Hello,

We sell spraying drones as kits from a catalogue, to dealers and farm contractors who fit our motors and pumps themselves. We need the bare frame of a four-rotor crop sprayer with two removable 11-litre tanks. We expect to sell 2,000 a year. It should cost us no more than $450, not counting the flight electronics.

It has to take our existing drive sets. Each weighs 1.75 kg, clamps on a round 40 mm tube and turns a 914 mm propeller. Each peaks at 265 N of thrust, draws 37.5 A in a loaded hover and plugs into an XT90 (2+2) socket. Two 44.4 V battery packs of 4.8 kg each, 163 x 90 mm in plan, mate with AS150U plugs. Pumps, hoses and nozzles add about 2 kg.

With empty tanks the frame may weigh 15 kg and stand 750 mm high. One person must be able to fold it by hand to go in a pickup; the bare frame may then be 1,050 mm wide and 1,000 mm long. Tanks come out without tools. A full one may weigh 15 kg, and must stay in place when a jolt pulls it upward at 3 g.

It lands on stubble, so leave 200 mm free under the tanks. Fully loaded, it must stand on a 15 degree slope.

It works in pesticide mist and strong sun and is hosed down every evening, so the electronics must stay dry. A contractor must be able to change a broken arm with ordinary hand tools.

Our own works does general machining, welding, laminating and assembly. We buy from the usual metal, plastics, composites, rubber, textile and electronics suppliers.

Regards,
Product manager, spraying equipment

**Design reasoning**

**1. What the rotors must lift.** At the mass limit the craft weighs 15 + 22 + 7 + 9.6 + 2 = 55.6 kg with water, drives, packs and pumps. That is 136 N per rotor in hover, about half the 265 N peak. Three cases size the frame: 265 N up at a motor, a full tank pulled up at 3 g (3 x 125 = 375 N), and the loaded craft on a slope.

**2. Room for the propellers.** The motor axes lie 956.5 mm from the centre, so neighbours are 1,353 mm apart and the 914 mm discs clear each other by 439 mm. Each arm ends at 990 mm in plain 40 mm tube for the motor clamp.

**3. Tanks at the ends, current in the middle.** The tanks hang 197 mm fore and aft of the centre, with packs and power board between them. Tanks in the middle would push the power board to one end, and half the arm leads would run past both tanks. The price is trim: one full and one empty tank give 108 N x 0.197 m = 21 N m, which costs 21 / (4 x 0.676) = 8 N per rotor. That is acceptable: with one tank empty the heavier end needs 109 + 8 = 117 N per rotor, less than the 136 N of a full load.

**4. One body tool, used twice.** A single tray would be 580 mm long and need a tool of that size. Cut carbon plates save the tool, but every frame then pays for sheet and cutting, and still needs tank wells and seals. At $450 I choose two identical end bodies in PA6-GF30 on two aluminium beams: one tool, 4,000 shots a year.
- Each arm bends its end body across the craft with 265 N x 0.491 m = 130 N m. A web in the arm plane, walls above and below it and a 4 mm spar carry this. I estimate about 70 MPa, still to be tested. Moist PA6-GF30 breaks at about 110 MPa, so this leaves too little in fatigue, and an aluminium bar has yet to relieve each end body.
- Each beam is a 35 x 65 mm box with 5 mm flanges and 2 mm sides. Ignoring relief from the tanks, it sees 265 N x 0.676 m = 179 N m. On about 7,550 mm³ at the slotted middle that is 24 MPa.
- Aluminium spacers carry the pull of the frame bolts, so that creeping nylon doesn't loosen them.

**5. Arms that fold sideways.** An arm folding down loses at once: 533 mm of tube would hang from a pivot 456 mm above the floor. An upright pivot also lies parallel to the thrust, so thrust doesn't try to fold the arm. The front arms go in first, to 142 degrees, and the rear ones follow to 128. The tubes then lie parallel with 34 mm between them, and the frame is 911 mm wide.
- The stub is 48 mm square, so it can't turn in its socket. Where it leaves the body it sees 265 N x 0.683 m = 181 N m, or 24 MPa on 7,580 mm³. Its 4 mm wall gives the M4 hinge screws one diameter of thread.
- The outer arm is a bought carbon tube, 40 x 37 mm. Beyond the hinge it sees 265 N x 0.430 m = 114 N m, or 68 MPa on 1,683 mm³.

**6. A lock without rattle.** The hinge holds 265 N x 0.4995 m = 132 N m. A cross pin is quick, but 0.1 mm of play over the 50 mm between the lugs becomes 1 mm at the motor. I use a threaded sleeve over two half-threads, with a cone that squeezes the fixed tongue onto the tube. Its 6 mm pitch gives a lead angle of about 2 degrees, so friction holds it at rest. Vibration can still work it loose: a catch against turning isn't in the model yet, and has to be added unless a shake test shows that the sleeve stays tight. It is run on dry, since grease would raise the stress in the hinge.
- The M5 pivot clamps only brass and stainless bushes, and their end faces give the folding friction.
- If the pivot carried the whole moment, each lug would bear 132 / 0.050 = 2.64 kN, or 37 MPa on an 8 x 9 mm bush seat.
- The hinge halves are die-cast in aluminium. If the tongue carried the whole moment, it would see 132 N m on 2,380 mm³, or 55 MPa. That is half of what breaks moist PA6-GF30, which leaves nylon little in fatigue, and a break drops the craft. The cast alloy yields at about 165 MPa. A thin coat keeps the halves from corroding against the wet carbon tube. The lock sleeve stays nylon, since metal could seize on the dry thread.

**7. Tanks that latch themselves.** Each tank is blown in HDPE with a 3 mm wall, its handle, neck and spigot in one piece. Two welded halves would put a seam in contact with pesticide. The belly drops through a well with 2 mm of play, and the shoulder rests on the deck. Weight alone fails at 3 g. A strap would hold, but can be forgotten. A sprung pawl under the body therefore snaps into a groove in the tank, and a finger frees it. The outlet under the tank also clamps on a stand with four feet.

**8. Legs for stubble.** The runners are 604 mm apart. Even with all the mass at the very top, 661 mm up, the craft would tip only at atan(302/661) = 24.6 degrees. The arm plane at 456 mm puts the tank's feet 250 mm above the ground. Each skid is one 20 x 2 mm aluminium tube with two bends, which needs no welding.

**9. Current and water.** The electronics sit in a tub with a foam-sealed lid, and sponge blocks close round the leads. The battery leads run inside the beams. The arm leads run inside the arms, coiled in the tube to give slack for folding.
- The packs are joined directly in parallel, so they must be a matched pair. A full pack beside an empty one would force a dangerous current into it, so each plug needs an electronic switch on the power board that closes only when both packs are in at matching voltage, opens when either is pulled on the ground, and stays closed in flight. Its heat has to be worked out. There is no fuse towards the rotors, where a blown one would drop the craft. The pumps and small electronics are fused.
- There is no main switch; pulling both battery plugs cuts everything.
- Each plug carries 2 x 37.5 + 3 = 78 A in a loaded hover, against 75 A continuous and 150 A peak.

**How each family is made**
- Body, covers, tub, mounts and latches: injection moulded. Walls are drafted, and slides form most of what lies across the draw, such as sockets and cross holes.
- Hinge halves: die-cast in aluminium; the four arms share one set of tools. The seats of stub and tube are machined, the halves electro-coated, and the pivot holes reamed last. Bushes and rivet go in with sealant, which keeps water off the bare metal.
- Nose covers and lid: moulded in orange ASA, which stands the sun.
- Lock sleeve, tank cap and outlet: moulded, then threaded on a lathe, which avoids unscrewing cores.
- Beams and stubs: extruded, sawn, drilled, anodised and painted.
- Skids: tube bent soft, then aged. Pivot bushes: turned.
- Tanks: blow moulded, with neck and spigot faced for their gaskets.
- Seals: pressed, moulded or die-cut. Skid cushions: sawn from foam tube. Latch springs: coiled. Circuit boards: etched and soldered.
- Bought: carbon tubes, connectors, couplings, strainers, straps, grommets, screws, flight controller, radar, camera, lamp and satellite receiver.

**Order of assembly**
1. Melt the threaded inserts into the end bodies, push both bodies onto the beams and bolt them.
2. Build each arm complete on the bench, lead included. Push it into its socket and bolt it.
3. From below, fit belly covers, tub with power board, battery pockets, tank latches and radar.
4. Fit battery plugs, camera, lamp and lower cable seals. Lay the leads and close the seals.
5. Fit shelf, hub board and flight controller, then the skids.
6. Close with deck covers, lid and noses.
7. Fit stand, outlet and cap to each tank, test for leaks, and lower it in until it clicks.

To change an arm, unplug both packs, lift out both tanks and take off nose, lid and deck cover. Unscrew the shelf to reach the power board, unplug the arm's lead, open the seal, and draw two bolts and their spacers out from above. The nuts are captive.

**Check against the brief**
- Two 11 L tanks: about 11.2 L each by estimate, a thin margin; to be tested by filling.
- 265 N per rotor: missed by the end body. It sees about 70 MPa, and moist PA6-GF30 breaks at about 110 MPa, which leaves little in fatigue; a break drops the craft. An aluminium bar between the beams must relieve each end body. Its way past the screw bosses under the web, its joints to the beams and its size within the 1.3 kg to spare have to be worked out. Beams and stubs see 24 MPa where 6061-T6 yields at about 240 MPa, and tubes 68 MPa where carbon laminate breaks at several hundred, so they have ample reserve even with the stress tripled at a hole. The cast hinge is still to be tested in fatigue, its coat for wear from daily folding, and the nylon lock sleeve under vibration and on an arm that has taken up moisture. The model that follows has neither the bars nor the pack switches, and both hold up its release.
- 37.5 A per rotor in a loaded hover: missed by 4% at the battery plugs. They carry 78 A against 75 A continuous until the tanks begin to empty. Full thrust on all four rotors at once is beyond them, so the flight controller is set to cap the four throttles together at 1.4 times the thrust of a loaded hover. Each drive then takes about 37.5 x 1.4^1.5 = 62 A on average, and each plug 2 x 62 + 3 = 127 A, which stays under 150 A even as the packs run low. But one rotor at its full 265 N takes about 37.5 x (265/136)^1.5 = 102 A, and its XT90 bears 90 A at peak. Each throttle then needs its own cap at about 240 N, short of the 265 N, or the drives a bigger plug. Questions to the buyer: can the packs have a plug that carries 78 A continuously, and the drives one for peaks of 102 A?
- Frame 15 kg: 13.7 kg as modelled; to be weighed again with the aluminium bars.
- Height 750 mm: met, 661 mm.
- Folded by hand to 1,050 x 1,000 mm: met, 911 x about 800 mm without drives.
- Full tank 15 kg, out without tools: met, 12.7 kg.
- Tank held at 3 g: to be tested, at 375 N.
- 200 mm under the tanks: met, 250 mm.
- Landing on stubble: strength not shown. The load of a hard landing on the skids and their nylon mounts has to be worked out, then drop-tested with full tanks.
- 15 degree slope: met, at least 24 degrees.
- Drive, pack and plug interfaces: met in size for the drives, with 40 mm tubes and XT90 (2+2) sockets, and for the packs, with 168 x 95 mm pockets. The centres of the AS150U plugs lie 24 mm outside the pack's plan, their faces 195 mm above the pocket's floor. The buyer has yet to say whether the pack's own plug sits there; if not, the plug mounts must move. Running two packs together is missed: the switch at each plug needs its circuit and its cooling worked out.
- Dry electronics after hosing, and years of sun and pesticide: to be tested.
- Arm changed with hand tools: met.
- $450: not costed; suppliers' prices for 2,000 frames a year have to be added up before release. Shared tools, moulded nylon and plain extrusions serve it; the cast hinge halves and the bars add to it.
- Deck covers under full tanks for months: to be tested for creep.

design.py (build123d, millimetres) builds the pieces and their assembly, and ends with product, the parts list, where each made piece names the folder of its shop programs. Its other words: bodies: what moves as one, the first standing still; joins: how the copies of a body hold; joints: a tree, each at 0 in the pose drawn; stops: copies that meet at the end of a range; springs: their two ends; order: each copy with the way it comes from, and how far; show: about six seconds of the product at work; set: formed after fitting; carries: the load of its use; yearly: how many are made in a year; spec: the ratings, loads, sizes and flows of such a product; tools: tool points with their payload; harnesses: wires and cables with their ends, holds and runs, cut to length. Part 1 of 4:

FILE: design.py
"""Airframe of a twin-tank spraying quadcopter: two end bodies on two beams, four folding arms, two skids, two 11 L tanks."""

import functools
import math

from build123d import *


# The craft. Heights of the body's pieces count from the plane of the arms; both ends are alike, and sizes are the tail's (+y).
ARM_Z = 456
WHEELBASE = 1913
ARM_HEADINGS = (225, 315, 45, 135)
DRAFT, SKIN_DRAFT, BORE_DRAFT = 0.6, 1.0, 0.5
LEAD_IN = 0.5

# Fasteners
M3, M4, M5 = 3, 4, 5
CLEARANCE = {M3: 3.4, M4: 4.5, M5: 5.5}
BUTTON_HEAD = {M3: (5.7, 1.65, 2), M4: (7.6, 2.2, 2.5), M5: (9.5, 2.75, 3)}  # across, high, key
LOCK_NUT = {M4: (7, 3.2, 5), M5: (8, 4.7, 6.2)}  # over flats, hexagon's height, height
PITCH = {M3: 0.5, M4: 0.7, M5: 0.8}
CAP_HEAD = (8.5, 5, 4)
CAP_SCREWS = {"Beam bolt": (M5, 80), "Stub bolt": (M5, 65)}
BUTTON_SCREWS = {"Leg bolt": (M4, 35), "Hinge screw": (M4, 10), "Shelf screw": (M4, 8), "Hanger screw": (M4, 14), "Skid mount screw": (M4, 12), "Plug mount screw": (M3, 8),
                 "Beam screw": (M5, 12), "Pivot bolt": (M5, 60), "Latch screw": (M4, 35)}
TAPPING_SCREWS = {f"{name} screw": (2.9, 9.5) for name in ("Deck", "Panel", "Nose", "Camera", "Hub", "Lid", "Radar")} | {"Chin screw": (2.9, 13), "Keeper screw": (2.2, 9.5)}
WASHER, LID_WASHER = (10, 5.3, 1), (7, 3.2, 0.5)  # ISO 7089
SPACER_D, SPACER_BORE, SPACER_HOLE = 8, 5.3, 8.1  # carries a bolt's pull through a socket's roof and across the hollow section
LIMITER = 4  # a short spacer does so in the socket's floor, so that no frame bolt clamps nylon
NUT_POCKET = 8.3  # over flats
INSERT_D, INSERT_LENGTH, INSERT_BOSS_D = 5, 8, 10.5  # the hole that the stock M4 x 8 insert asks for; the insert is drawn as melted in
PILOT_D, PILOT_DEPTH, BOSS_D = 2.4, 10, 7  # for the 2.9 tapping screws

# End body
BODY_TOP, BODY_BOTTOM = 34, -39
BODY_WALL, WEB, RIB = 3.2, 3, 2.4
BODY_INNER, BODY_OUTER, BODY_SIDE = 88, 290, 207
BODY_KINK, BODY_CORNER, BODY_SHOULDER = (BODY_SIDE, 145), (224.5, 163), (97.5, BODY_OUTER)
ARM_FACE = sum(BODY_CORNER) / math.sqrt(2)
SOCKET_MOUTH, SOCKET_SIDE, SOCKET_PLAY = 60, 164, 0.1
SOCKET_ROOF_END, SOCKET_LAND, SOCKET_SEAT = 88, 8, 20
BEAM_BOLT = (181, 71)
BEAM_SCREW = (190, 110)  # holds the beam's end on the socket's floor
PACK_LEAD_IN = (2.5, 6)  # on the socket's edge over the battery pocket: wide, high
STUB_BOLTS, STUB_BOSS_D, BARREL_HALF, STUB_NUT_Z = (213, 240), 14, 27.5, -28
LEAD_NOTCH_Y, LEAD_Z = 105, 13.2  # battery leads out of the beam
CAMERA_NOTCH_W, CAMERA_NOTCH_Z = 4, 27
DECK_SCREWS = [(61, 93), (128, 222), (103, 276.5)]
CHEEK_SCREW = (201.5, 141)
CHIN_SCREW = (45, 283)
TOWER_SCREW, POCKET_SCREW_Y = (42, 99), 99
SHOULDER_RIB = ((87, 269), (96, 288))  # ties the outer wall's corner to the tank well
LOWER_RIBS = [((0, 90), (0, 117)), ((42, 90), (42, 117)), ((80, 90), (80, 120)), ((116, 90), (116, 138)), ((103, 138), (116, 138)),
              ((152, 117), (166, 117)), ((115, 236), (149, 236)), ((105, 255), (117, 268)), SHOULDER_RIB, ((0, 277), (0, 288))]
UPPER_RIBS = [((115, 222), (163, 222)), ((105, 255), (117, 268)), SHOULDER_RIB]
UPPER_RIB_TOP = 26  # the camera lead passes over them
SPAR = 4  # under the web, from one beam socket to the other: carries the arms' moment past the cable seal's notch
# Bulkheads take a stub's moment to the tank well and the beam's socket: distance along the arm, from and to across it, height
BULKHEADS = [(201.2, -31, 39, BODY_BOTTOM), (225, -51.5, 63, BODY_BOTTOM), (246, 22, 35, BODY_BOTTOM), (258, -41, 24, BODY_BOTTOM),
             (201.2, -31, 28, BODY_TOP), (225, -51.5, 50, BODY_TOP), (258, -25, 25, BODY_TOP), (263.6, -41, 25, BODY_TOP), (269.8, -25, 25, BODY_TOP),
             (201.2, 20, 39, UPPER_RIB_TOP), (225, 20, 63, UPPER_RIB_TOP)]
BELLY = 2
TIE_AT, TIE_SLOT, TIE_PITCH = (135, 110), (8, 4), 12  # a battery lead is tied down through two slots
# The drains pass web and belly cover, clear of the tower's ears and the skid mounts
DRAINS, DRAIN_D = [(20, 111), (148, 106), (123, 179), (135, 212), (124, 244), (101, 267), (80, 281), (177, 128), (195, 147)], 4
UNDERSIDE = BODY_BOTTOM - BELLY

# Deck cover, with a twisted cheek over each arm socket. A cheek's sections: (across, z) at the inner end and on the arm face.
DECK, DECK_CORNER, SEAT_Z = 2.5, (174, BODY_INNER), 40
CHEEK = ([(148.7, BODY_TOP), (179, BODY_TOP), (153, 90), (149.8, 90)], [(24.3, BODY_TOP), (-58, BODY_TOP), (19.5, 78), (23.2, 78)])
CHEEK_ROOM = ([(151.2, 33), (176.3, 33), (154.3, 80), (152.2, 80)], [(21.3, 33), (-54.5, 33), (17.5, 74), (20.3, 74)])
CHEEK_WELL_D = 6.2
NOSE_SCREW, NOSE_TAB_Y, NOSE_TAB = (88, 50), 286, (12, 3, 55)  # x, z; face; width, thickness, top

# Nose cover: the corners of its facets
NOSE_WALL = 3
RIM = [(0, 324, 91), (63, 298, 97), (79, 287, 102), (100, 272, 102), (112, 264, 97), (171, 226, 99), (181, 225, 86)]
HEM = [(0, 345, 59), (64, 323, 58), (93, 304, -45), (161, 237, -22), (170, 230, 38), RIM[-1]]
CREASE, LIP_FRONT, LIP_BACK = (115, 283, 74), (113, 280, -27), (157, 237, -12)
NOSE_FACETS = [(RIM[0], HEM[0], HEM[1]), (RIM[0], HEM[1], RIM[1]), (RIM[1], HEM[1], CREASE), (RIM[1], CREASE, RIM[2]), (RIM[2], CREASE, RIM[3]),
               (RIM[3], CREASE, RIM[4]), (RIM[4], CREASE, RIM[6]), (RIM[4], RIM[6], RIM[5]), (CREASE, HEM[1], LIP_FRONT),
               (CREASE, LIP_FRONT, LIP_BACK), (CREASE, LIP_BACK, HEM[4]), (CREASE, HEM[4], RIM[6]), (HEM[1], HEM[2], LIP_FRONT),
               (LIP_FRONT, HEM[2], HEM[3]), (LIP_FRONT, HEM[3], LIP_BACK), (LIP_BACK, HEM[3], HEM[4])]

# Nose panel and camera; the tail takes a status lamp in the same seat
PANEL_BACK, PANEL_WALL = 291, 2.2
PANEL_OUTLINE = [(92.2, UNDERSIDE - PANEL_WALL), (63.8, 57.7)]
PANEL_FACE = ((0, 341, 58), (0, 327, -44), (92, 302, -44))
RECESS_Y, RECESS, RECESS_MOUTH = 314, (84, 42), (156, 78)
SLATS, SLAT_H, SLAT_PROUD = ((34, 112), (45, 104)), 3, 1.5  # z, width
CHIN = (-38, 176, 7)  # the band along the panel's lower edge: z, width, height
GILLS, GILL_W = [(61, 17), (65, 3), (69, -11), (73, -25)], 14  # short slats beside the recess
PANEL_SCREW, PANEL_EAR, CHIN_TAB_W = (74.5, 44), (14, 9), 14
LENS_D, LENS_LENGTH = 18, 11
CAMERA, CAMERA_EAR, CAMERA_SCREW_X = (28, 28, 16), 2.5, 19

# Beam
BEAM_W, BEAM_H, BEAM_LENGTH, BEAM_R = 35, 65, 240, 2
BEAM_X, BEAM_Z = 185.5, -2.5
BEAM_WEB, BEAM_FLANGE = 2, 5
BEAM_TOP, BEAM_BOTTOM = BEAM_Z + BEAM_H / 2, BEAM_Z - BEAM_H / 2
BEAM_TOP_SLOT, BEAM_SIDE_SLOT = (62, 16), (24, 20)  # ways of the battery leads
BEAM_GROMMET, BEAM_GROMMET_GROOVE = 1.5, 6  # its wall and lips; it takes the beam's web and the socket's wall

# Battery plug (AS150U) and its mount; heights from the beam's top
PLUG, PLUG_Y, PLUG_Z, PLUG_PITCH = (15, 32, 38), 6, 8, 18
PLUG_RIBS, PLUG_RIB = (23, 35), (21, 24, 6)
PLUG_SHROUD, PLUG_POLE_D, PLUG_WELL_D, PLUG_POLE = 12, 7, 11, 9  # each pole stands in a well of its own
CAGE_BASE, CAGE_WALL, CAGE_H, CAGE_PLAY = (33, 84, 3), 3, 45, 0.2
CAGE_SCREW = (11.5, 35)
CAGE_POST, CAGE_GUSSET, CAGE_SLOT = (8.5, 5.5), (16, 24), 14
KEEPER, KEEPER_SCREW_X, KEEPER_SCREW_Z, KEEPER_PILOT_D = 4, 13, (13, 41.5), 1.8
CAGE_OPEN = PLUG_Y - PLUG[1] / 2

# Battery pocket, for a 12S 16 Ah plug-in pack of 163 x 90, which drops straight in with 3 of play
POCKET, POCKET_X, POCKET_DEPTH, POCKET_WALL, POCKET_R = (95, 168), 116.5, 80, 2.5, 4
FLANGE = 3
LEDGE_X, LEDGE_LENGTH, LEDGE_SCREW = 201, 112, (194, 12)
GUSSETS, GUSSET_DEPTH = (-48, -24, 0, 24, 48), 54
POCKET_EAR, POCKET_WINDOW = 20, (50, 34)
POCKET_LEAD_IN = (1.5, 3)  # wide, deep
STRAP, STRAP_SLOT, STRAP_Y = (25, 4), (28, 4.6), 78.4  # the pack's strap, as stowed; its slots in the floor, and their inner edge
PUMP_SCREW, PUMP_SINK_D = (35, 25), 6.7  # four countersunk M3 hold a pump's bracket under each floor

# Tower, shelf and what they carry
TOWER, TOWER_R, TOWER_WALL, TOWER_BOTTOM, TOWER_FLOOR = (132, 175), 6, 3.6, -72, 2.5
TOWER_EAR = (104, 214)
SEAL_NOTCH = (93, 30, 8)  # wide, deep, corner
SEAL, SEAL_R, SEAL_LIP = (98, 5.5, 20), 10, (4, 4)  # two halves of sponge, squeezed by a quarter in the notch
SEAL_Z, SEAL_PROUD = BODY_TOP - SEAL_NOTCH[1] / 2, 1.7  # a free half stands so far past the leads' middle
SEAL_HOLES = {"battery": (36, 10.8), "left": (-16, 7.8), "right": (16, 7.8), "camera": (0, 1.7)}  # x, and a width of three quarters of the bundle
PILLAR, PILLAR_LENGTH, PILLAR_FLATS = (53, 72), 100, 7
POWER_BOARD, POWER_BOARD_Z, LEAD_HOLE_D = (120, 160, 2), -59, 12
PUMP_WAYS, GROMMET = [(0, 69), (0, -69)], (16, 13.4, 14.6, 2)  # blind grommets for the pumps' leads: flange, free waist, inner lip, their thickness
SHELF, SHELF_RIM = (120, 170, 2.5), 5
SHELF_Z = POWER_BOARD_Z + POWER_BOARD[2] + PILLAR_LENGTH
SHELF_END_NOTCH, SHELF_SIDE_NOTCH = (20, 26), (11, 22)
HUB_BOARD, HUB_SCREW, HUB_Z = (96, 112, 1.6), (43, 51), SHELF_Z + 10
BOARD_R, BOARD_HOLE = 4, {M3: 3.2, M4: 4.3}
CONTROLLER, CONTROLLER_PAD, TAPE, CASE_R = (48, 72, 20), (44, 68), 2, 4
GNSS = (50, 50, 16)  # satellite receiver and compass, under the crown of the lid
RADAR_HOUSING, RADAR_SCREW, RADAR_WALL, RADAR = (90, 90, 38), 52, 2.2, (60, 60, 16)
FOAM_GASKET, FOAM_GAP = (4, 3), 2  # wide, thick; squeezed by a third
RADAR_R, RADAR_RIM = 12, TOWER_BOTTOM - FOAM_GAP
RADAR_GASKET = (RADAR_HOUSING[0] + 2, RADAR_HOUSING[1] + 2, RADAR_R + 1)

# Sockets on the boards
BATTERY_TERMINAL, DRIVE_SOCKET, SIGNAL_SOCKET, POWER_LINK, PUMP_SOCKET = (42, 40), (15, 52), (15, 34), (36, 0), (-42, 42)
HUB_LINK, RADAR_SOCKET, GNSS_SOCKET, NOSE_SOCKET, SPRAY_SOCKET, RADIO_SOCKET = (41, 0), (-42, 0), (-42, 12), (0, 48), (-13, 48), (13, -48)
CONTROLLER_SOCKETS, CONTROLLER_PORT_Z = [(-41, -22), (-41, 26)], 16
GH_PITCH, GH_MOUTH = 1.25, (3, 1.6, 4.6)  # a JST GH socket: deep, wide beyond its pins, high
FULL_VOLTS, DRIVE_AMPS, PUMP_AMPS, HUB_AMPS = 50.4, 37.5, 3, 0.4  # in a loaded hover
CLIMB = 1.4  # times the drives' current, at 1.25 g
LINK_NETS = ["VAUX", "GND", "PWM2", "PWM1", "PWM4", "PWM3", "VSENSE", "GND"]
CONTROLLER_NETS = [["+5V_FC", "GND", "TELEMETRY", *LINK_NETS[2:7], "LAMP", "CANL", "CANH", "GND"], ["PUMP1", "FLOW1", "LEVEL1", "GND", "PUMP2", "FLOW2", "LEVEL2"]]
SPRAY_NETS = [["+5V_AUX", f"PUMP{n}", f"FLOW{n}", f"LEVEL{n}", "GND"] for n in (1, 2)]
RADIO_NETS = ["VAUX", "GND", "TELEMETRY", "VIDEO"]
NOSE_NETS = [["+5V_AUX", "VIDEO", "GND"], ["+5V_AUX", "LAMP", "GND"]]
RADAR_NETS, GNSS_NETS = ([rail, "CANH", "CANL", "GND"] for rail in ("+5V_AUX", "+5V_FC"))  # the pin order of a DroneCAN socket

# Tower lid
LID_Z, LID_WALL, LID_FLANGE = BODY_TOP + FOAM_GAP, 2.2, 4
LID_SIDE, LID_END, LID_EAVE, LID_TOP = 64, 87.5, 122, 137
LID_SLOPES = [((62.5, 0, LID_EAVE), (62.5, 1, LID_EAVE), (55, 0, 130)), ((55, 0, 130), (55, 1, 130), (34, 0, LID_TOP)),
              ((60, 86, 120), (30, 86, 136), (50, 64, 132))]
LID_CREST, CREST_H = [(20, -81), (20, -58), (29, -46), (29, 46), (20, 58), (20, 81)], 1.6
CHEVRONS, CHEVRON = (-50, 0, 50), [(0, -9), (13, 1), (13, 6), (0, -4)]
LID_BEAD = (52, 131, 1.2, 124)  # x, z, radius, length
LID_SCREW, LID_PAD_D = (30, 54), 8  # x, z

# Arm: distances from the craft's centre
STUB_START, STUB_END, PIVOT_AT, TUBE_END = 203, 447, 457, 990
STUB, STUB_R = 48, 14
STUB_WALL = 4  # one diameter of thread for the hinge screws
TUBE_D, TUBE_BORE = 40, 37  # the seat of a 40 mm motor clamp
COLLAR, COLLAR_LENGTH, COLLAR_EDGE = 10, 10, 4
ARM_SEAL, ARM_SEAL_SQUEEZE, ARM_SEAL_HOLE, ARM_SEAL_BORE, ARM_SEAL_SLIT = 5, 1, 9.8, 8.4, 0.3  # the hole lies off centre both ways
LINER_D, LINER_WALL, LINER_LENGTH, LINER_NOSE = TUBE_BORE - 0.2, 2.5, 10, 2
DRIVE_PLUG, DRIVE_PLUG_IN, DRIVE_PITCH, DRIVE_POLE_D = (21, 10, 32), 10, 10.9, 4.5  # an XT90 (2+2) socket, and how far its face lies inside the tube's mouth
DRIVE_PINS = [(-DRIVE_PITCH / 2, 0), (DRIVE_PITCH / 2, 0), (0, -2.5), (0, 2.5)]
BUNG, BUNG_SQUEEZE, BUNG_AT = 10, 0.75, 2  # thick; on each side; from the plug's back
STUB_CLIP_AT, STUB_CLIP_W, TUBE_CLIP_AT, TUBE_CLIP_W = 355, 16, 792, 6
CLIP_WALL, HOSE_D, HOSE_EYE_D, HOSE_DROP, STRETCH = 1.6, 8, 13, 12, 0.6
STUB_CLIP_BAND = 3.4

# Hinge: x along the arm from the pivot, y toward the side to which it folds
PIVOT_OFFSET = 28
FOLD = 142
HINGE_START, HINGE_WALL_X, HINGE_WALL = -84, -8, 3.3
HINGE_RIM = (4, 1.2)  # round the socket's mouth: wide, high
HINGE_SCREWS, HINGE_PAD_D, HINGE_PAD_TOP, BLANK_D, BLANK_TOP = (-72, -28), 9, 30, 18, 29
HINGE_FLANGE_X, HINGE_HALF, HINGE_FLANGE_R = 12, 29.5, 18
WAFFLE, WAFFLE_PITCH, WAFFLE_DEPTH = (6.8, 8.2), (8.8, 10.4), 17
CROWN_POCKET, CROWN_POCKET_Y, POCKET_FLOOR = (6.4, 7.5), -6.3, 23.5
LUG_Z, LUG_TOP, LUG_R, LUG_FLOOR = 20.5, HINGE_HALF, 8.5, 25
LUG_PLAN = [(HINGE_WALL_X, -2), (-0.2, -2), (-0.6, PIVOT_OFFSET + LUG_R), (-15, PIVOT_OFFSET + LUG_R), (-22, 28), (-38, 21), (-38, 13), (HINGE_WALL_X, 13)]
LUG_POCKETS = [[(-6, 1), (-2.4, 1), (-2.5, 9), (-6, 9)], [(-6, 11), (-2.5, 11), (-2.6, 21), (-6, 22.5)], [(-19.5, 27), (-8, 27), (-6, 34), (-13.6, 34)],
               [(-19.5, 17.5), (-8.5, 17.5), (-8.5, 24.5), (-19.5, 24.5)], [(-35, 17.5), (-22, 17.5), (-22, 25.2), (-35, 19.6)]]
SPLIT_GAP, BOND = 0.3, 0.1
SHELL_R, CONE_START, CONE_END, CONE_R = 23.5, 46, 52, 22.7  # the sleeve's last 2 mm take up 0.27 of play on the radius
TONGUE_COVE, TONGUE_COVE_END = 14, 19.5  # thickens the tongue's root, inside the sleeve's mouth: radius, and where it runs out
RING_R, RING_END = 22.2, 70
KNUCKLE_R, KNUCKLE_HALF, KNUCKLE_X, STOP_REACH = 7, 18, 11, 12
KNUCKLE_POCKET, KNUCKLE_PITCH = 6.4, 10.2
KNUCKLE_COLLAR, KNUCKLE_PLAY = (13.8, 14.8), 0.4  # between these heights it swells to the lugs' radius, where the bush bears hardest
KNUCKLE_CORE = [(22.8, 4.5), (21.8, 13.5), (18.4, 13.5)]
CROWN_Y = 18
BUSH_D, BUSH_BORE, BUSH_FLANGE, BUSH_PRESS, BUSH_CORE, BUSH_EDGE = 8, 5.1, (11, 1), 0.02, 7, 0.3  # in cast holes that are cored small and reamed; a tighter press would strain the knuckle
# The knuckle enters the fork with 1.5 of play each side. The upper bush is then pressed down onto it, and its flange stays clear of the lug
KNUCKLE_END, BUSH_PROUD = KNUCKLE_HALF + BUSH_FLANGE[1], 0.3
# The pivot bolt clamps metal only. Set to 2 kN, the ends of the bushes hold 2.5 N m; an arm with its drive asks 1.6 N m on a slope of 10 degrees.
SPRING_WASHER, SPRING_WASHER_H = (11, 5.3, 1.2), 1.4  # DIN 6796, 1.55 high when free
RIVET_X, RIVET_D, RIVET_HEAD, RIVET_TAIL, RIVET_TOP = 39, 4, 7.5, (5.6, 2.5), 23  # backs up the tube's bond

# Lock sleeve with a trapezoidal thread, 50.4 x 6
SLEEVE_AT, SLEEVE_LENGTH = 14, 61
SLEEVE_OUTSIDE = [(27.9, 0), (27.5, 29), (26.2, 46), (25, 48), (24.8, 59.5), (23.5, SLEEVE_LENGTH)]
SLEEVE_RIBS, SLEEVE_RIB = 18, ((27, 0, 2), (25.7, 45, 1.4))  # radius of its axis, z and radius at each end
LOCK_PITCH, LOCK_FLANK, LOCK_TURNS = 6, 15, 7
LOCK_RIDGE, LOCK_GROOVE = (25.2, 2.3), (25.45, 2.6)  # radius and width at the tip
SLEEVE_BORE_R, SLEEVE_RELIEF, SLEEVE_LIP = 24, (25.7, 21, 28), (20.4, 58.5)
SLEEVE_LEAD_IN = (1.8, 5)  # clears the tongue's cove until the sleeve meets the flange: wide, deep
SLEEVE_PLAY = 0.22  # on the radius, so that only the cones meet

# Skid
SKID_D, SKID_WALL, SKID_BEND = 20, 2, 55
SKID_X, SKID_CORNER_Y, LEG_TOP = 302, 437, (151, 159)
CUSHION_D, CUSHION_BORE, CUSHION_LENGTH, CUSHION_Y = 52, 19, 205, 223.5
LEG_ROOT = Vector(*LEG_TOP, ARM_Z + UNDERSIDE)
LEG_WAY = (Vector(SKID_X, SKID_CORNER_Y, CUSHION_D / 2) - LEG_ROOT).normalized()
LEG_HEADING, LEG_DIP = math.degrees(math.atan2(LEG_WAY.Y, LEG_WAY.X)), math.degrees(math.asin(-LEG_WAY.Z))
LEG_START, LEG_BOLT, LEG_SOCKET_END, LEG_SOCKET_D, LEG_PAD = 16, 27, 70, 27, (10, 14.5)  # along the leg from the body's underside
LEG_LAND, LEG_FIT = 3, 0.04  # four lands without draft hold the leg
MOUNT_PLATE, MOUNT_SCREW, MOUNT_GUSSET = (80, 54, 4.6), (34, 21), 3
MOUNT_RIBS = [(27.5, 4.5, 12.5, 28), (8, 3.2, 12, 15), (-8, 3.2, 1, 20), (-27.5, 3.2, 1, 12)]  # across the plate: x, thickness, y and depth of the tip

# Tank: 11 L up to the lip of its neck
TANK_WALL, TANK_EDGE, TANK_COVE, TANK_BOTTOM = 3, 7, 1.5, -175
TANK_PLAN = [(0, 94), (147, 94), (175, 214), (62, 292), (0, 318)]
TANK_ROOF = [((0, 93, 144), (128, 93, 130), (0, 225, 144)), ((128, 93, 130), (147, 93, 102), (175, 214, 90)),
             ((128, 118, 130), (70, 195, 137), (155, 205, 113)), ((70, 195, 137), (155, 205, 113), (62, 292, 97))]
BELLY_Y, TANK_BELLY, TANK_BELLY_R, WELL_PLAY = 197, (222, 152), 50, 2
FLUTE_R, FLUTE_DEPTH = 26, 4
TANK_LEDGE, TANK_GROOVE, TANK_LIP_R = -59, (13, 6, 2.5), 4  # the latch's groove in the inner face: z of its ledge; deep, high at the back, cove
HANDLE_W, HANDLE_R, GRIP_R = (52, 30), 14, 8  # width at the foot and at the top
HANDLE_OUTSIDE = [(101, 125), (106, 206), (197, 200), (213, 125)]
HANDLE_INSIDE = [(125, 157), (126, 185), (183, 182), (186, 157)]
CAP_TOP, CAP_TILT = (0, 276, 167), 14
NECK_R, NECK_MOUTH, NECK_LENGTH, NECK_COVE = 40, -4.5, 75, 8
NECK = Pos(CAP_TOP) * Rot(-CAP_TILT, 0, 0)

# Tank latch: a sprung pawl that turns on one of the tower's screws. Sizes count from that screw and the pawl's upper face
LATCH_SWING, LATCH_BACK = 18, TOWER_SCREW[1] - TOWER[1] / 2
LATCH_H, LATCH_WALL, LATCH_R, LATCH_HUB_D, LATCH_PLAY = 13, 3, 1.5, 12.4, 0.3
LATCH_SPACER, LATCH_WASHER = (SPACER_D, 4.3, 20), (20, 4.3, 1)
LATCH_NOSE, LATCH_REACH, LATCH_LAND, LATCH_RAMP = (36, 66), 32, 2.5, 45  # from and to in x; its tip lies 10 inside the tank's groove
LATCH_HEELS = {LATCH_SWING: (65.7, 40), 0: (-11, -19)}  # at each end of the swing one lies on the tower's wall: from and to along it
LATCH_PAD = [(11, 15), (19, 15), (26, 17.4), (26, 19), (17.5, 19)]  # passes the tank's pull up to the wall of the well
LATCH_PADDLE, LATCH_PADDLE_Y, LATCH_PADDLE_H = (-38, -60), 9, 28  # from and to in x
LATCH_POCKETS = [[(4.5, 6.5), (7.5, 1.5), (7.5, -2), (27, 1.5), (18, 15)], [(30.5, 2.5), (41, 4.5), (63, 11.5), (63, 26), (35.5, 26), (20.5, 16.5)],
                 [(-34.5, 6), (-18, -8.5), (-11.5, -8.5), (-5, -6), (-7.5, -1), (-7.5, 2), (-4, 6)]]
LATCH_PEG_AT, LATCH_PEG = 20, (4, 22)  # takes one leg of the spring
LATCH_WIRE, LATCH_COIL_R, LATCH_COIL_PITCH, LATCH_COILS, LATCH_LEG = 1.5, 7.5, 1.6, 3, 25
LATCH_PRELOAD = 20  # degrees by which the spring is wound up with the latch shut

# Cap: heights from its top
CAP_R, CAP_H, CAP_WALL, CAP_EDGE = 51, 20, 2.5, 2
SCALLOPS, SCALLOP_R, SCALLOP_DEPTH = 12, 22, 1.3
CAP_DISH = (43, 0.5)  # the sunk panel in its top: radius, depth
CAP_PITCH, CAP_FLANK, CAP_TURNS, CAP_BORE_R, CAP_SKIRT_R = 5, 15, 3, 40.3, 45
NECK_RIDGE, CAP_GROOVE = (42.5, 1.5), (42.8, 1.7)  # radius and width at the tip
CAP_RELIEF = (43, 9.9, 17.4)  # radius, and from the rim to its start and end
CAP_GASKET = (87, 70, 3)  # sponge, which 2 N m on the cap squeeze by a third
VENT_D, VENT_SEAT, VENT_BEAD = 3, (9, 12, 3), 0.15  # lets in 4 L of air a minute; the seat's bore, outside and depth
VENT_VALVE, VENT_FLANGE = (6, 4, 12), (10, 2)  # a duckbill: across, bore, length

# Tank stand: heights from the tank's bottom
FOOT_H, STAND_WALL = 31, 2.4
FOOT_PEAK, FOOT_TOES, FOOT_HIPS, FOOT_HEELS = (83, 66), ((101, 44), (53, 68)), ((104, 41), (48, 70)), ((90, 24), (42, 47))
FOOT_SOLE = (50, 56)
STAND_PLATE, STAND_PLAY = (172, 128, 20), 0.3
PEG_Y, PEG_R, PEG_H, PEG_EDGE = -54, 11, 9, 6  # on the tank's floor: keeps the stand from turning

# Spigot under the tank and the outlet that screws onto it: depths from the stand's underside
SPIGOT_R, SPIGOT_LIP, SPIGOT_PITCH = 22, 11, 4
SPIGOT_RIDGE, OUTLET_GROOVE = (23.7, 1.3), (24, 1.5)  # radius and width at the tip
OUTLET_R, OUTLET_BORE_R, OUTLET_WALL, OUTLET_DEPTH, BOWL_R = 26.8, 22.3, 2.8, 25, 15
OUTLET_GASKET, GASKET_SQUEEZE = (49, 35, 3), 0.6  # on the spigot's faced lip; the outlet's rim stops on the stand
OUTLET_SEAT = SPIGOT_LIP + OUTLET_GASKET[2] - GASKET_SQUEEZE
OUTLET_RELIEF = (24.2, OUTLET_SEAT - 1.5 * SPIGOT_PITCH, OUTLET_SEAT - 0.1)
OUTLET_GRIPS, OUTLET_GRIP_D = 7, 3.6
PORT_Z, PORT_D, PORT_FLOOR, PORT_END = 14, 21, 27, 47
COUPLING_THREAD, COUPLING_PITCH, COUPLING_DEPTH, COUPLING_BORE = 16, 1.5, 10, 9
PORT_BORE, PORT_THREAD = COUPLING_THREAD - COUPLING_PITCH, 12
COUPLING_GASKET, COUPLING_SQUEEZE = (21, 16, 1.5), 0.3
COUPLING_HEX, COUPLING_BODY, COUPLING_MOUTH, COUPLING_LATCH = (21, 7), (24, 38), (14, 20), (8, 13.2, 8)
STRAINER, STRAINER_FLANGE = (28, 28), (35.6, 2)

BASE = (Align.CENTER, Align.CENTER, Align.MIN)
HANGING = (Align.CENTER, Align.CENTER, Align.MAX)
QUARTERS = ((1, 1), (-1, 1), (-1, -1), (1, -1))


# ---------------------------------------------------------------- shapes that several pieces share


def both_sides(half):
    """The points of the +x half, and back along their mirror images."""
    return [*half, *[(-x, y) for x, y in reversed(half) if x]]


def four_corners(x, y):
    return [(sx * x, sy * y) for sx, sy in QUARTERS]


def across(y):
    """The upright plane at y that looks toward -y, with x and z as its axes."""
    return Plane.XZ.offset(-y)


def outline(points, plane=Plane.XY):
    with BuildSketch(plane) as shape:
        Polygon(*points, align=None)
    return shape.sketch


def oblong(width, height, radius=0, at=(0, 0), plane=Plane.XY):
    with BuildSketch(plane) as shape:
        with Locations(at):
            RectangleRounded(width, height, radius) if radius else Rectangle(width, height)
    return shape.sketch


def drafted(sketch, height, angle=DRAFT):
    """The sketch drawn out by height, its sides leaning in by angle (out, if negative)."""
    base = Plane(sketch.face())
    with BuildPart() as prism:
        extrude(sketch, amount=height)
        sides = [face for face in prism.faces() if abs(face.normal_at().dot(base.z_dir)) < 0.5]
        draft(sides, Plane(base.origin, z_dir=base.z_dir * height), angle)
    return prism.part


def post(d, at, z0, z1, angle=DRAFT):
    """An upright boss or core pin, d across at z0 and narrowing toward z1."""
    with BuildPart() as pin:
        with Locations(Plane((*at, z0), z_dir=(0, 0, z1 - z0))):
            Cone(d / 2, d / 2 - abs(z1 - z0) * math.tan(math.radians(angle)), abs(z1 - z0), align=BASE)
    return pin.part


def rib(start, end, height, thickness=RIB):
    with BuildSketch() as foot:
        SlotCenterPoint((Vector(start) + Vector(end)) / 2, end, thickness)
    return drafted(foot.sketch, height)


def faceted(facets, inside, inset=0, quarters=QUARTERS[:2]):
    """The block round the point inside, cut back to the planes through each facet's three corners and their mirror images."""
    with BuildPart() as block:
        with Locations(inside):
            Box(500, 500, 500)
        for corners in facets:
            for sx, sy in quarters:
                a, b, c = (Vector(sx * x, sy * y, z) for x, y, z in corners)
                normal = (b - a).cross(c - a)
                split(bisect_by=Plane(a, z_dir=normal * normal.dot(a - Vector(inside))).offset(-inset), keep=Keep.BOTTOM)
    return block.part


def level(z):
    return (0, 0, z), (1, 0, z), (0, 1, z)


def upright(plan):
    return [((*a, 0), (*b, 0), (*b, 1)) for a, b in zip(plan, plan[1:])]


def thread_turns(root, tip, flank, pitch, start, turns):
    """Whole turns of a right-hand thread about z, from the +x side at height start. tip: its radius and width."""
    crest, crest_width = tip
    root_width = crest_width + 2 * (crest - root) * math.tan(math.radians(flank))
    with BuildPart() as turn:
        with BuildLine():
            Helix(pitch, pitch, root)
        with BuildSketch(Plane.XZ):
            Polygon((root, -root_width / 2), (crest, -crest_width / 2), (crest, crest_width / 2), (root, root_width / 2), align=None)
        sweep(is_frenet=True)
    return [Pos(0, 0, start + k * pitch) * turn.part for k in range(turns)]


def nut_bore(bore_r, relief, lead_in=(LEAD_IN, LEAD_IN)):
    """The bore for a chased thread, with its lead-in and the relief in which the thread runs out"""
    (relief_r, start, end), (wide, deep) = relief, lead_in
    with BuildPart() as bore:
        with BuildSketch(Plane.XZ):
            Polygon((0, 0), (bore_r + wide, 0), (bore_r, deep), (bore_r, start), (relief_r, start), (relief_r, end), (bore_r - 2, end), (bore_r - 2, start), (0, start), align=None)
        revolve(axis=Axis.Z)
    return bore.part


def make_ring(outside, bore, thickness):
    with BuildPart() as ring:
        Cylinder(outside / 2, thickness, align=BASE)
        Hole(bore / 2)
    return ring.part


# ---------------------------------------------------------------- body

BODY_PLAN = [(BODY_SIDE, BODY_INNER), BODY_KINK, BODY_CORNER, BODY_SHOULDER]
SOCKET_BACK = BEAM_LENGTH / 2 + BODY_WALL + LEAD_IN
SOCKET_SHUT_OFF = Plane((0, SOCKET_ROOF_END, BEAM_TOP), z_dir=(0, 1, math.tan(math.radians(3))))
MOUNT_PLACES = [Pos(sx * LEG_TOP[0], LEG_TOP[1], UNDERSIDE) * Rot(0, 0, 90 + sx * (LEG_HEADING - 90)) for sx in (1, -1)]
MOUNT_SCREWS = [tuple((place * Pos(at)).position)[:2] for place in MOUNT_PLACES for at in four_corners(*MOUNT_SCREW)]
BODY_INSERTS = [*MOUNT_SCREWS, *both_sides([TOWER_SCREW, (POCKET_X, POCKET_SCREW_Y)])]


def belly_outline(grow, z=0):
    """The section of the tank's lower half, grown all round."""
    return oblong(*(size + 2 * grow for size in TANK_BELLY), TANK_BELLY_R + grow, (0, BELLY_Y), Plane.XY.offset(z))


def stub_section(grow, x=0):
    return oblong(STUB + 2 * grow, STUB + 2 * grow, STUB_R + grow, plane=Plane.YZ.offset(x))


def seal_notch(y):
    width, depth, radius = SEAL_NOTCH
    with BuildPart() as notch:
        add(drafted(oblong(width, 2 * SEAL[1], at=(0, y), plane=Plane.XY.offset(BODY_TOP - depth)), 2 * depth, -DRAFT))
        fillet(notch.faces().sort_by(Axis.Z)[0].edges().filter_by(Axis.Y), radius)
    return notch.part


def lead_notch(x):
    """The seat of a beam grommet in the socket's wall"""
    width, height = BEAM_SIDE_SLOT
    with BuildPart() as notch:
        add(drafted(oblong(4 * BODY_WALL, width, at=(x, LEAD_NOTCH_Y), plane=Plane.XY.offset(LEAD_Z - height / 2)), BODY_TOP, -DRAFT))
        fillet(notch.faces().sort_by(Axis.Z)[0].edges().filter_by(Axis.X), height / 2)
    return notch.part


def stub_room(floor, length, seat=SOCKET_LAND):
    """A drafted room along x; four lands without draft guide the stub and lie under its screws. seat: the width of the upper and the lower one"""
    with BuildPart() as room:
        add(drafted(stub_section(2 * SOCKET_PLAY, floor), length, -BORE_DRAFT))
        with BuildSketch(Plane.YZ.offset(floor)):
            for turn, width in ((0, SOCKET_LAND), (90, seat)):
                with PolarLocations(STUB / 2 + SOCKET_PLAY, 2, turn):
                    Rectangle(STUB, width, align=(Align.MIN, Align.CENTER))
        extrude(amount=length, mode=Mode.SUBTRACT)
    return room.part


def stub_socket(past):
    """The room for a stub, along x, with the way for the leads in its floor; it runs past the arm face."""
    with BuildPart() as socket:
        add(stub_room(STUB_START, ARM_FACE - STUB_START + past, SOCKET_SEAT))
        add(drafted(stub_section(0, ARM_FACE - 6), 7, -9))  # lead-in
        add(drafted(stub_section(-STUB_WALL, STUB_START), -BODY_WALL - 1, 2))
    return socket.part


def beam_socket(x):
    """Two rooms that meet: under the roof at the mouth, and over the floor at the back. These are the faces on which the beam bears in flight."""
    width, end = BEAM_W + 2 * SOCKET_PLAY, BEAM_LENGTH / 2
    under_roof = drafted(oblong(width, end - SOCKET_MOUTH + 2, at=(x, (end + SOCKET_MOUTH) / 2), plane=Plane.XY.offset(BEAM_TOP)), BODY_BOTTOM - BEAM_TOP, -DRAFT)
    over_floor = drafted(oblong(width, end, at=(x, end / 2), plane=Plane.XY.offset(BEAM_BOTTOM - SOCKET_PLAY)), BODY_TOP - BODY_BOTTOM, -DRAFT)
    return [split(under_roof, SOCKET_SHUT_OFF, Keep.BOTTOM, Mode.PRIVATE), split(over_floor, SOCKET_SHUT_OFF, Keep.TOP, Mode.PRIVATE)]


def arm_barrel():
    """The wall round a stub with its bulkheads, along x, widest at the parting."""
    with BuildPart() as barrel:
        with BuildSketch(Plane.YZ.offset(ARM_FACE - BODY_WALL / 2)) as section:
            Polygon(*both_sides([(BARREL_HALF, -BARREL_HALF), (BARREL_HALF + 0.4, 0), (BARREL_HALF, BARREL_HALF)]), align=None)
            fillet([corner for corner in section.vertices() if abs(corner.Y) > 1], STUB_R + BODY_WALL)
        extrude(amount=STUB_START - ARM_FACE - BODY_WALL)
        for side in (1, -1):
            split(bisect_by=Plane((STUB_START - BODY_WALL - 0.6, 0, 0), z_dir=(1, 0, side * math.tan(math.radians(DRAFT)))))
        add([post(STUB_BOSS_D, (x, 0), 0, BODY_BOTTOM) for x in STUB_BOLTS])
        add([rib((x, start), (x, end), height, BODY_WALL) for x, start, end, height in BULKHEADS])
        for x in STUB_BOLTS:  # the nuts lie captive over the belly cover, so that an arm is changed from above
            with BuildSketch(Plane.XY.offset(STUB_NUT_Z), mode=Mode.PRIVATE) as pocket, Locations((x, 0)):
                RegularPolygon(NUT_POCKET / 2, 6, major_radius=False)
            add(drafted(pocket.sketch, BODY_BOTTOM, -DRAFT), mode=Mode.SUBTRACT)
    return barrel.part


def end_body_blank():
    """A ring round the tank well: a web in the plane of the arms, walls and ribs above and below it, and four sockets."""
    arms = [Rot(0, 0, heading) for heading in ARM_HEADINGS[2:]]
    deck_screws, chin_screws = both_sides([*DECK_SCREWS, CHEEK_SCREW]), both_sides([CHIN_SCREW])
    with BuildPart() as body:
        for height, side in ((BODY_TOP, 1), (BODY_BOTTOM, -1)):
            plan = [(SOCKET_SIDE, BODY_INNER), (SOCKET_SIDE, SOCKET_MOUTH), (BODY_SIDE, SOCKET_MOUTH), *BODY_PLAN[1:]]
            add(drafted(outline(both_sides(plan)), height))
            with BuildSketch(Plane.XY.offset(side * WEB / 2), mode=Mode.PRIVATE) as room:
                Polygon(*both_sides(BODY_PLAN), align=None)
                offset(amount=-BODY_WALL, kind=Kind.INTERSECTION)
                with Locations(both_sides([(BODY_SIDE, 0)])):
                    Rectangle(2 * (BODY_SIDE - SOCKET_SIDE), 2 * SOCKET_BACK, mode=Mode.SUBTRACT)
            add(drafted(room.sketch, height, -DRAFT), mode=Mode.SUBTRACT)
            add(drafted(belly_outline(WELL_PLAY + BODY_WALL), height))
        barrel = arms[0] * arm_barrel()
        add([barrel, barrel.mirror(Plane.YZ)])
        # ribs and bosses
        with Locations(across(BODY_OUTER - 1)), Locations(both_sides([(CAMERA_SCREW_X, 0)])):
            Cylinder(BOSS_D / 2 - 0.6, PILOT_DEPTH + 1, align=BASE)
        add([rib((sx * a[0], a[1]), (sx * b[0], b[1]), height) for ribs, height in ((LOWER_RIBS, BODY_BOTTOM), (UPPER_RIBS, UPPER_RIB_TOP))
             for a, b in ribs for sx in ((1, -1) if a[0] else (1,))])
        add(rib(*both_sides([(BEAM_X - BEAM_W / 2, POCKET_SCREW_Y)]), BODY_BOTTOM, SPAR))
        add([*(post(INSERT_BOSS_D, at, 0, UNDERSIDE) for at in BODY_INSERTS), *(post(INSERT_BOSS_D + 1, at, 0, BODY_BOTTOM) for at in chin_screws),
             *(post(BOSS_D - 0.6, at, 0, BODY_TOP) for at in deck_screws)])
        # tank well, stub sockets and beam sockets
        add([*(drafted(belly_outline(WELL_PLAY), height, -DRAFT) for height in (BODY_TOP, BODY_BOTTOM)), *(arm * stub_socket(1) for arm in arms),
             *beam_socket(BEAM_X), *beam_socket(-BEAM_X)], mode=Mode.SUBTRACT)
        with BuildSketch(across(BODY_INNER)):  # lead-in for the battery
            wide, high = PACK_LEAD_IN
            Polygon((SOCKET_SIDE, BODY_TOP - high), (SOCKET_SIDE + wide, BODY_TOP), (SOCKET_SIDE, BODY_TOP), align=None)
            mirror(about=Plane.YZ)
        extrude(amount=BODY_INNER - SOCKET_MOUTH, mode=Mode.SUBTRACT)
        with BuildSketch():  # drains and tie slots in the web
            with Locations(both_sides(DRAINS)):
                Circle(DRAIN_D / 2)
            with Locations(TIE_AT), GridLocations(0, TIE_PITCH, 1, 2):
                SlotOverall(*TIE_SLOT)
        extrude(amount=WEB / 2, both=True, mode=Mode.SUBTRACT)
        with BuildPart(mode=Mode.SUBTRACT):  # cable ways
            add(seal_notch(BODY_INNER))
            add([lead_notch(x) for x in (SOCKET_SIDE, -SOCKET_SIDE)])
            notch = oblong(CAMERA_NOTCH_W, 3 * BODY_WALL, at=(0, BODY_OUTER), plane=Plane.XY.offset(CAMERA_NOTCH_Z))
            add(drafted(notch, BODY_TOP - CAMERA_NOTCH_Z, -SKIN_DRAFT))
        with BuildPart(mode=Mode.SUBTRACT):  # holes for bolts, inserts and screws
            with Locations(*both_sides([BEAM_BOLT, BEAM_SCREW]), *(arm * Pos(x, 0) for arm in arms for x in STUB_BOLTS)):
                Cylinder(SPACER_HOLE / 2, -2 * BODY_BOTTOM)
            with Locations(Plane.XY.offset(UNDERSIDE)), Locations(BODY_INSERTS):
                Cylinder(INSERT_D / 2, INSERT_LENGTH, align=BASE)
            under_stubs = [at for at in BODY_INSERTS if abs(abs(at[0]) - at[1]) < STUB / 4]
            add([post(INSERT_D, at, UNDERSIDE + INSERT_LENGTH, STUB_NUT_Z if at in under_stubs else -WEB) for at in BODY_INSERTS])
            add([post(PILOT_D, at, BODY_TOP, BODY_TOP - PILOT_DEPTH) for at in deck_screws])
            add([post(PILOT_D, at, BODY_BOTTOM, BODY_BOTTOM + PILOT_DEPTH) for at in chin_screws])
            add([post(INSERT_D + 1, at, WEB, BODY_BOTTOM + PILOT_DEPTH + 2) for at in chin_screws])
    return body.part


def make_end_body():
    with BuildPart() as body:
        add(end_body_blank())
        with Locations(across(BODY_OUTER)), Locations(both_sides([(CAMERA_SCREW_X, 0)])):  # drilled for the camera's screws
            Cylinder(PILOT_D / 2, PILOT_DEPTH - 1, align=BASE, mode=Mode.SUBTRACT)
    return body.part


CHEEK_PLAN = both_sides([DECK_CORNER, BODY_CORNER, BODY_SHOULDER])


def cheeks(sections, inset):
    """Both cheeks, or the rooms in them."""
    with BuildSketch(Plane.XY.offset(BODY_TOP)) as plan:
        Polygon(*CHEEK_PLAN, align=None)
        if inset:
            offset(amount=-inset, kind=Kind.INTERSECTION)
    with BuildPart() as pair:
        loft([outline(sections[0], across(BODY_INNER - 1)), outline(sections[1], Plane.YZ.rotated((0, 0, 45)).offset(ARM_FACE + 1))], ruled=True)
        add(drafted(plan.sketch, 2 * BODY_TOP, SKIN_DRAFT), mode=Mode.INTERSECT)
        if inset:
            add(post(CHEEK_WELL_D + 3, CHEEK_SCREW, BODY_TOP, 2 * BODY_TOP, -SKIN_DRAFT), mode=Mode.SUBTRACT)
        mirror(about=Plane.YZ)
    return pair.part

def make_deck_cover():
    """Closes the end body from above; the tank's shoulder rests on the rim round the well."""
    tab_w, tab_t, tab_top = NOSE_TAB
    with BuildPart() as deck:
        add(drafted(outline(both_sides(BODY_PLAN), Plane.XY.offset(BODY_TOP)), DECK, SKIN_DRAFT))
        add(cheeks(CHEEK, 0))
        add(cheeks(CHEEK_ROOM, DECK), mode=Mode.SUBTRACT)
        add(drafted(belly_outline(WELL_PLAY + BODY_WALL + 0.5, BODY_TOP), SEAT_Z - BODY_TOP, SKIN_DRAFT))
        add(drafted(belly_outline(WELL_PLAY + 0.3, SEAT_Z), BODY_TOP - SEAT_Z, -SKIN_DRAFT), mode=Mode.SUBTRACT)
        chamfer(deck.faces().filter_by(Plane.XY).filter_by_position(Axis.Z, SEAT_Z - 0.1, SEAT_Z + 0.1)[0].inner_wires()[0].edges(), LEAD_IN)
        for x in (NOSE_SCREW[0], -NOSE_SCREW[0]):  # forks for the nose cover's screws
            add(drafted(oblong(tab_w, tab_t, at=(x, NOSE_TAB_Y + tab_t / 2), plane=Plane.XY.offset(BODY_TOP)), tab_top - BODY_TOP))
            fork = oblong(CLEARANCE[M3] - 0.2, 2 * tab_t, at=(x, NOSE_TAB_Y + tab_t / 2), plane=Plane.XY.offset(NOSE_SCREW[1] - CLEARANCE[M3] / 2))
            add(drafted(fork, tab_w, -SKIN_DRAFT), mode=Mode.SUBTRACT)
        add([post(CHEEK_WELL_D, at, BODY_TOP + DECK, 2 * BODY_TOP, -SKIN_DRAFT) for at in both_sides([CHEEK_SCREW])], mode=Mode.SUBTRACT)
        with Locations(both_sides([*DECK_SCREWS, CHEEK_SCREW])):
            Hole(CLEARANCE[M3] / 2)
    return deck.part


def make_belly_cover():
    """Keeps spray out of the ribs under an end body"""
    with BuildPart() as cover:
        with BuildSketch(Plane.XY.offset(UNDERSIDE)):
            Polygon(*both_sides(BODY_PLAN), align=None)
            offset(amount=-LEAD_IN, kind=Kind.INTERSECTION)
            add(belly_outline(WELL_PLAY + LEAD_IN), mode=Mode.SUBTRACT)
            for spots, d in ((BODY_INSERTS, INSERT_BOSS_D - 0.2), (both_sides([CHIN_SCREW]), CLEARANCE[M3]), (both_sides(DRAINS), DRAIN_D),
                             (both_sides([BEAM_SCREW]), WASHER[0] + 1)):
                with Locations(spots):
                    Circle(d / 2, mode=Mode.SUBTRACT)
        extrude(amount=BELLY)
    return cover.part


def nose_skin(depth):
    """The facets of the nose, drawn back toward the craft's centre."""
    with BuildPart() as skin:
        for corners in NOSE_FACETS:
            extrude(Face(Wire.make_polygon(corners)), amount=depth, dir=(0, -1, 0))
        mirror(about=Plane.YZ)
    return skin.part


def make_nose_cover():
    skin = nose_skin(NOSE_WALL)
    with BuildPart() as cover:
        add(skin)
        for spot, start in ((NOSE_SCREW, NOSE_TAB_Y + NOSE_TAB[1] - 0.1), (PANEL_SCREW, PANEL_BACK + PANEL_WALL)):  # bosses
            for x, z in both_sides([spot]):
                point, normal = min(skin.find_intersection_points(Axis((x, 0, z), (0, 1, 0))), key=lambda hit: hit[0].Y)
                boss = across(start) * post(BOSS_D - 1, (x, z), 0, start - point.Y - BOSS_D, -DRAFT)
                add(split(boss, Plane(point - normal * LEAD_IN, z_dir=normal), mode=Mode.PRIVATE))
                add(across(start) * post(PILOT_D, (x, z), 0, start - point.Y + 1, 0.5), mode=Mode.SUBTRACT)
    return cover.part


def panel_body(inset):
    """The nose panel as a solid, or the room in it."""
    with BuildSketch(across(PANEL_BACK)) as back:
        Polygon(*both_sides(PANEL_OUTLINE), align=None)
        if inset > 0:
            offset(amount=-inset, kind=Kind.INTERSECTION)
    with BuildPart() as panel:
        add(drafted(back.sketch, PANEL_BACK - HEM[0][1], SKIN_DRAFT))
        add(faceted([PANEL_FACE], (0, PANEL_BACK, 0), inset), mode=Mode.INTERSECT)
        for (width, height), y in ((RECESS, RECESS_Y), (RECESS_MOUTH, HEM[0][1])):
            with BuildSketch(across(y - inset)):
                Trapezoid(width + inset, height + inset, 82)
        loft(mode=Mode.SUBTRACT)
    return panel.part


def tank_way():
    """What the tank's shoulder sweeps as it is lifted, with its play."""
    with BuildPart() as way:
        extrude(outline([(x, y + 3) for x, y in both_sides(TANK_PLAN)], Plane.XY.offset(SEAT_Z - 2)), amount=2 * SEAT_Z)
    return way.part


def make_nose_panel():
    bottom = PANEL_OUTLINE[0][1]
    with BuildPart() as slats:
        bars = [*((width, SLAT_H + 1, (0, z)) for z, width in SLATS), (*CHIN[1:], (0, CHIN[0])), *((GILL_W, SLAT_H, at) for at in both_sides(GILLS))]
        add([drafted(oblong(width, height, at=at, plane=across(PANEL_BACK)), PANEL_BACK - HEM[0][1]) for width, height, at in bars])
        add(faceted([PANEL_FACE], (0, PANEL_BACK, 0), -SLAT_PROUD), mode=Mode.INTERSECT)
    with BuildPart() as panel:
        add(panel_body(0))
        add(slats.part)
        with BuildSketch(across(PANEL_BACK)):  # ears behind the nose cover
            with Locations(both_sides([(PANEL_SCREW[0] - 2.5, PANEL_SCREW[1])])):
                Rectangle(*PANEL_EAR)
            with Locations(both_sides([PANEL_SCREW])):
                Circle(CLEARANCE[M3] / 2, mode=Mode.SUBTRACT)
        extrude(amount=-PANEL_WALL)
        add(panel_body(PANEL_WALL), mode=Mode.SUBTRACT)
        add(tank_way(), mode=Mode.SUBTRACT)
        with Locations(across(RECESS_Y)):
            Hole(LENS_D / 2 + 0.3, 2 * PANEL_WALL)
        for x, y in both_sides([CHIN_SCREW]):  # forks under the body
            fork = (x, (UNDERSIDE + bottom) / 2)
            add(drafted(oblong(CHIN_TAB_W, UNDERSIDE - bottom, at=fork, plane=across(PANEL_BACK)), PANEL_BACK - y + 4))
            add(drafted(oblong(CLEARANCE[M3], CHIN_TAB_W, at=fork, plane=across(y + CLEARANCE[M3] / 2)), CHIN_TAB_W, -SKIN_DRAFT), mode=Mode.SUBTRACT)
    return panel.part


BEAM_TAPS = {M3: four_corners(*CAGE_SCREW)} | {size: [(x - BEAM_X, y), (x - BEAM_X, -y)] for size, (x, y) in ((M4, LEDGE_SCREW), (M5, BEAM_SCREW))}
BEAM_BOLTS = [(BEAM_BOLT[0] - BEAM_X, sy * BEAM_BOLT[1]) for sy in (1, -1)]
BEAM_SIDE_SLOTS = both_sides([(LEAD_NOTCH_Y, LEAD_Z - BEAM_Z)])
BEAM_HATCHES, BEAM_HATCH = [(0, sy * (LEAD_NOTCH_Y - 3)) for sy in (1, -1)], (26, 20)  # under the deck: a lead is steered into its grommet through them


def beam_section():
    with BuildSketch() as section:
        RectangleRounded(BEAM_W, BEAM_H, BEAM_R)
        RectangleRounded(BEAM_W - 2 * BEAM_WEB, BEAM_H - 2 * BEAM_FLANGE, BEAM_R / 2, mode=Mode.SUBTRACT)
    return section.sketch


def make_beam():
    with BuildPart() as beam:
        extrude(Plane.XZ * beam_section(), amount=BEAM_LENGTH / 2, both=True)
        with Locations(BEAM_BOLTS):
            Hole(CLEARANCE[M5] / 2)
            Cylinder(SPACER_HOLE / 2, BEAM_H, align=BASE, mode=Mode.SUBTRACT)
        for thread, side in ((M3, BASE), (M4, HANGING), (M5, HANGING)):
            with Locations(BEAM_TAPS[thread]):
                Cylinder(thread / 2, BEAM_H, align=side, mode=Mode.SUBTRACT)
        with BuildSketch():
            SlotOverall(*BEAM_TOP_SLOT, rotation=90)
            with Locations(BEAM_HATCHES):
                SlotOverall(*BEAM_HATCH, rotation=90)
        extrude(amount=BEAM_H, mode=Mode.SUBTRACT)
        with BuildSketch(Plane.YZ), Locations(BEAM_SIDE_SLOTS):
            SlotOverall(*BEAM_SIDE_SLOT)
        extrude(amount=-BEAM_W, mode=Mode.SUBTRACT)
    return beam.part


def make_battery_pocket():
    """Hangs between the end bodies; its ribbed ledge lies under the beam. z = 0 is its rim."""
    width, length = (size + 2 * POCKET_WALL for size in POCKET)
    edge, rise = LEDGE_X - POCKET_X, BEAM_BOTTOM - UNDERSIDE
    ledge_screws = [(LEDGE_SCREW[0] - POCKET_X, sy * LEDGE_SCREW[1]) for sy in (1, -1)]
    with BuildPart() as gussets:
        add([drafted(oblong(edge - 1, RIB + 0.4, at=(edge / 2, y)), -GUSSET_DEPTH) for y in GUSSETS])
        split(bisect_by=Plane((edge - 1, 0, -FLANGE), z_dir=(FLANGE - GUSSET_DEPTH, 0, edge - width / 2 + 1)))
    with BuildPart() as pocket:
        add(drafted(oblong(width, length, POCKET_R + POCKET_WALL), -POCKET_DEPTH))
        fillet(pocket.faces().sort_by(Axis.Z)[0].edges(), POCKET_R)
        add(gussets.part)
        with BuildSketch():
            RectangleRounded(edge, LEDGE_LENGTH, POCKET_R, align=(Align.MIN, Align.CENTER))
            SlotCenterToCenter(2 * POCKET_SCREW_Y, POCKET_EAR, rotation=90)
        extrude(amount=-FLANGE)
        add([drafted(oblong(RIB, LEDGE_LENGTH - 2 * POCKET_R, at=(x, 0)), rise, SKIN_DRAFT) for x in (edge - RIB / 2, width / 2 + 2 * RIB)])
        add([post(INSERT_BOSS_D, at, 0, rise, SKIN_DRAFT) for at in ledge_screws])
        with BuildPart(mode=Mode.SUBTRACT) as room:
            add(drafted(oblong(*POCKET, POCKET_R), POCKET_WALL - POCKET_DEPTH))
            fillet(room.faces().sort_by(Axis.Z)[0].edges(), POCKET_R - POCKET_WALL)
        wide, deep = POCKET_LEAD_IN
        mouth = oblong(*(size + 2 * wide for size in POCKET), POCKET_R + wide)
        add(drafted(mouth, -2 * deep, math.degrees(math.atan2(wide, deep))), mode=Mode.SUBTRACT)
        with BuildSketch():
            with GridLocations(0, 1.5 * POCKET_WINDOW[1], 1, 3):
                RectangleRounded(*POCKET_WINDOW, 2 * POCKET_R)
            with GridLocations(0, 2 * STRAP_Y + STRAP_SLOT[1], 1, 2):
                RectangleRounded(*STRAP_SLOT, 1)
        extrude(amount=-POCKET_DEPTH, mode=Mode.SUBTRACT)
        with Locations(Plane.XY.offset(POCKET_WALL - POCKET_DEPTH)), Locations(four_corners(*PUMP_SCREW)):
            CounterSinkHole(CLEARANCE[M3] / 2, PUMP_SINK_D / 2, POCKET_WALL, 90)
        with Locations(*ledge_screws, (0, POCKET_SCREW_Y), (0, -POCKET_SCREW_Y)):
            Hole(CLEARANCE[M4] / 2)
    return pocket.part


def cage_room():
    """The way of the plug and its ribs into the mount."""
    length = PLUG[1] + 2 * CAGE_PLAY
    with BuildPart() as room:
        add(drafted(oblong(PLUG[0] + 2 * CAGE_PLAY, 2 * CAGE_H + 2, plane=across(PLUG_Y + length / 2)), length, -DRAFT))
        for z in PLUG_RIBS:
            slot = oblong(PLUG_RIB[0] + 2 * CAGE_PLAY, PLUG_RIB[2] + CAGE_PLAY, at=(0, z), plane=across(PLUG_Y + PLUG_RIB[1] / 2 + CAGE_PLAY))
            add(drafted(slot, length, -DRAFT))
    return room.part


def make_plug_mount():
    """A cage, open toward the nose, whose slots take the ribs of the battery plug."""
    inner, length = PLUG[0] + 2 * CAGE_PLAY, PLUG[1] + CAGE_PLAY
    back = CAGE_OPEN + length + CAGE_WALL
    with BuildPart() as gussets:
        add([drafted(oblong(RIB + 0.4, 2 * CAGE_GUSSET[0], at=at), CAGE_H) for at in both_sides([(inner / 2 - RIB, back)])])
        split(bisect_by=Plane((0, back, CAGE_GUSSET[1] + 2), z_dir=(0, -CAGE_GUSSET[1], -CAGE_GUSSET[0])))
    with BuildPart() as mount:
        add(drafted(oblong(inner + 2 * CAGE_WALL, 2 * (back - CAGE_OPEN), 2, (0, CAGE_OPEN)), CAGE_H))
        add([drafted(oblong(CAGE_POST[0], 2 * CAGE_POST[1], 1, at), CAGE_H) for at in both_sides([((CAGE_BASE[0] - CAGE_POST[0]) / 2, CAGE_OPEN)])])
        split(bisect_by=across(CAGE_OPEN), keep=Keep.BOTTOM)
        add(gussets.part)
        add(cage_room(), mode=Mode.SUBTRACT)
        with BuildSketch():
            RectangleRounded(*CAGE_BASE[:2], 4)
            with Locations((0, PLUG_Y + (PLUG[1] - 1) / 2)):  # open to the front, so that the plug slides in with its leads on
                RectangleRounded(CAGE_SLOT, CAGE_BASE[1], 2, align=(Align.CENTER, Align.MAX), mode=Mode.SUBTRACT)
            with Locations(four_corners(*CAGE_SCREW)):
                Circle(CLEARANCE[M3] / 2, mode=Mode.SUBTRACT)
        extrude(amount=CAGE_BASE[2])
        with Locations(across(CAGE_OPEN)), Locations(KEEPER_SCREWS):
            Cylinder(KEEPER_PILOT_D / 2, CAGE_POST[1], align=HANGING, mode=Mode.SUBTRACT)
    return mount.part


KEEPER_SCREWS = both_sides([(KEEPER_SCREW_X, z) for z in KEEPER_SCREW_Z])
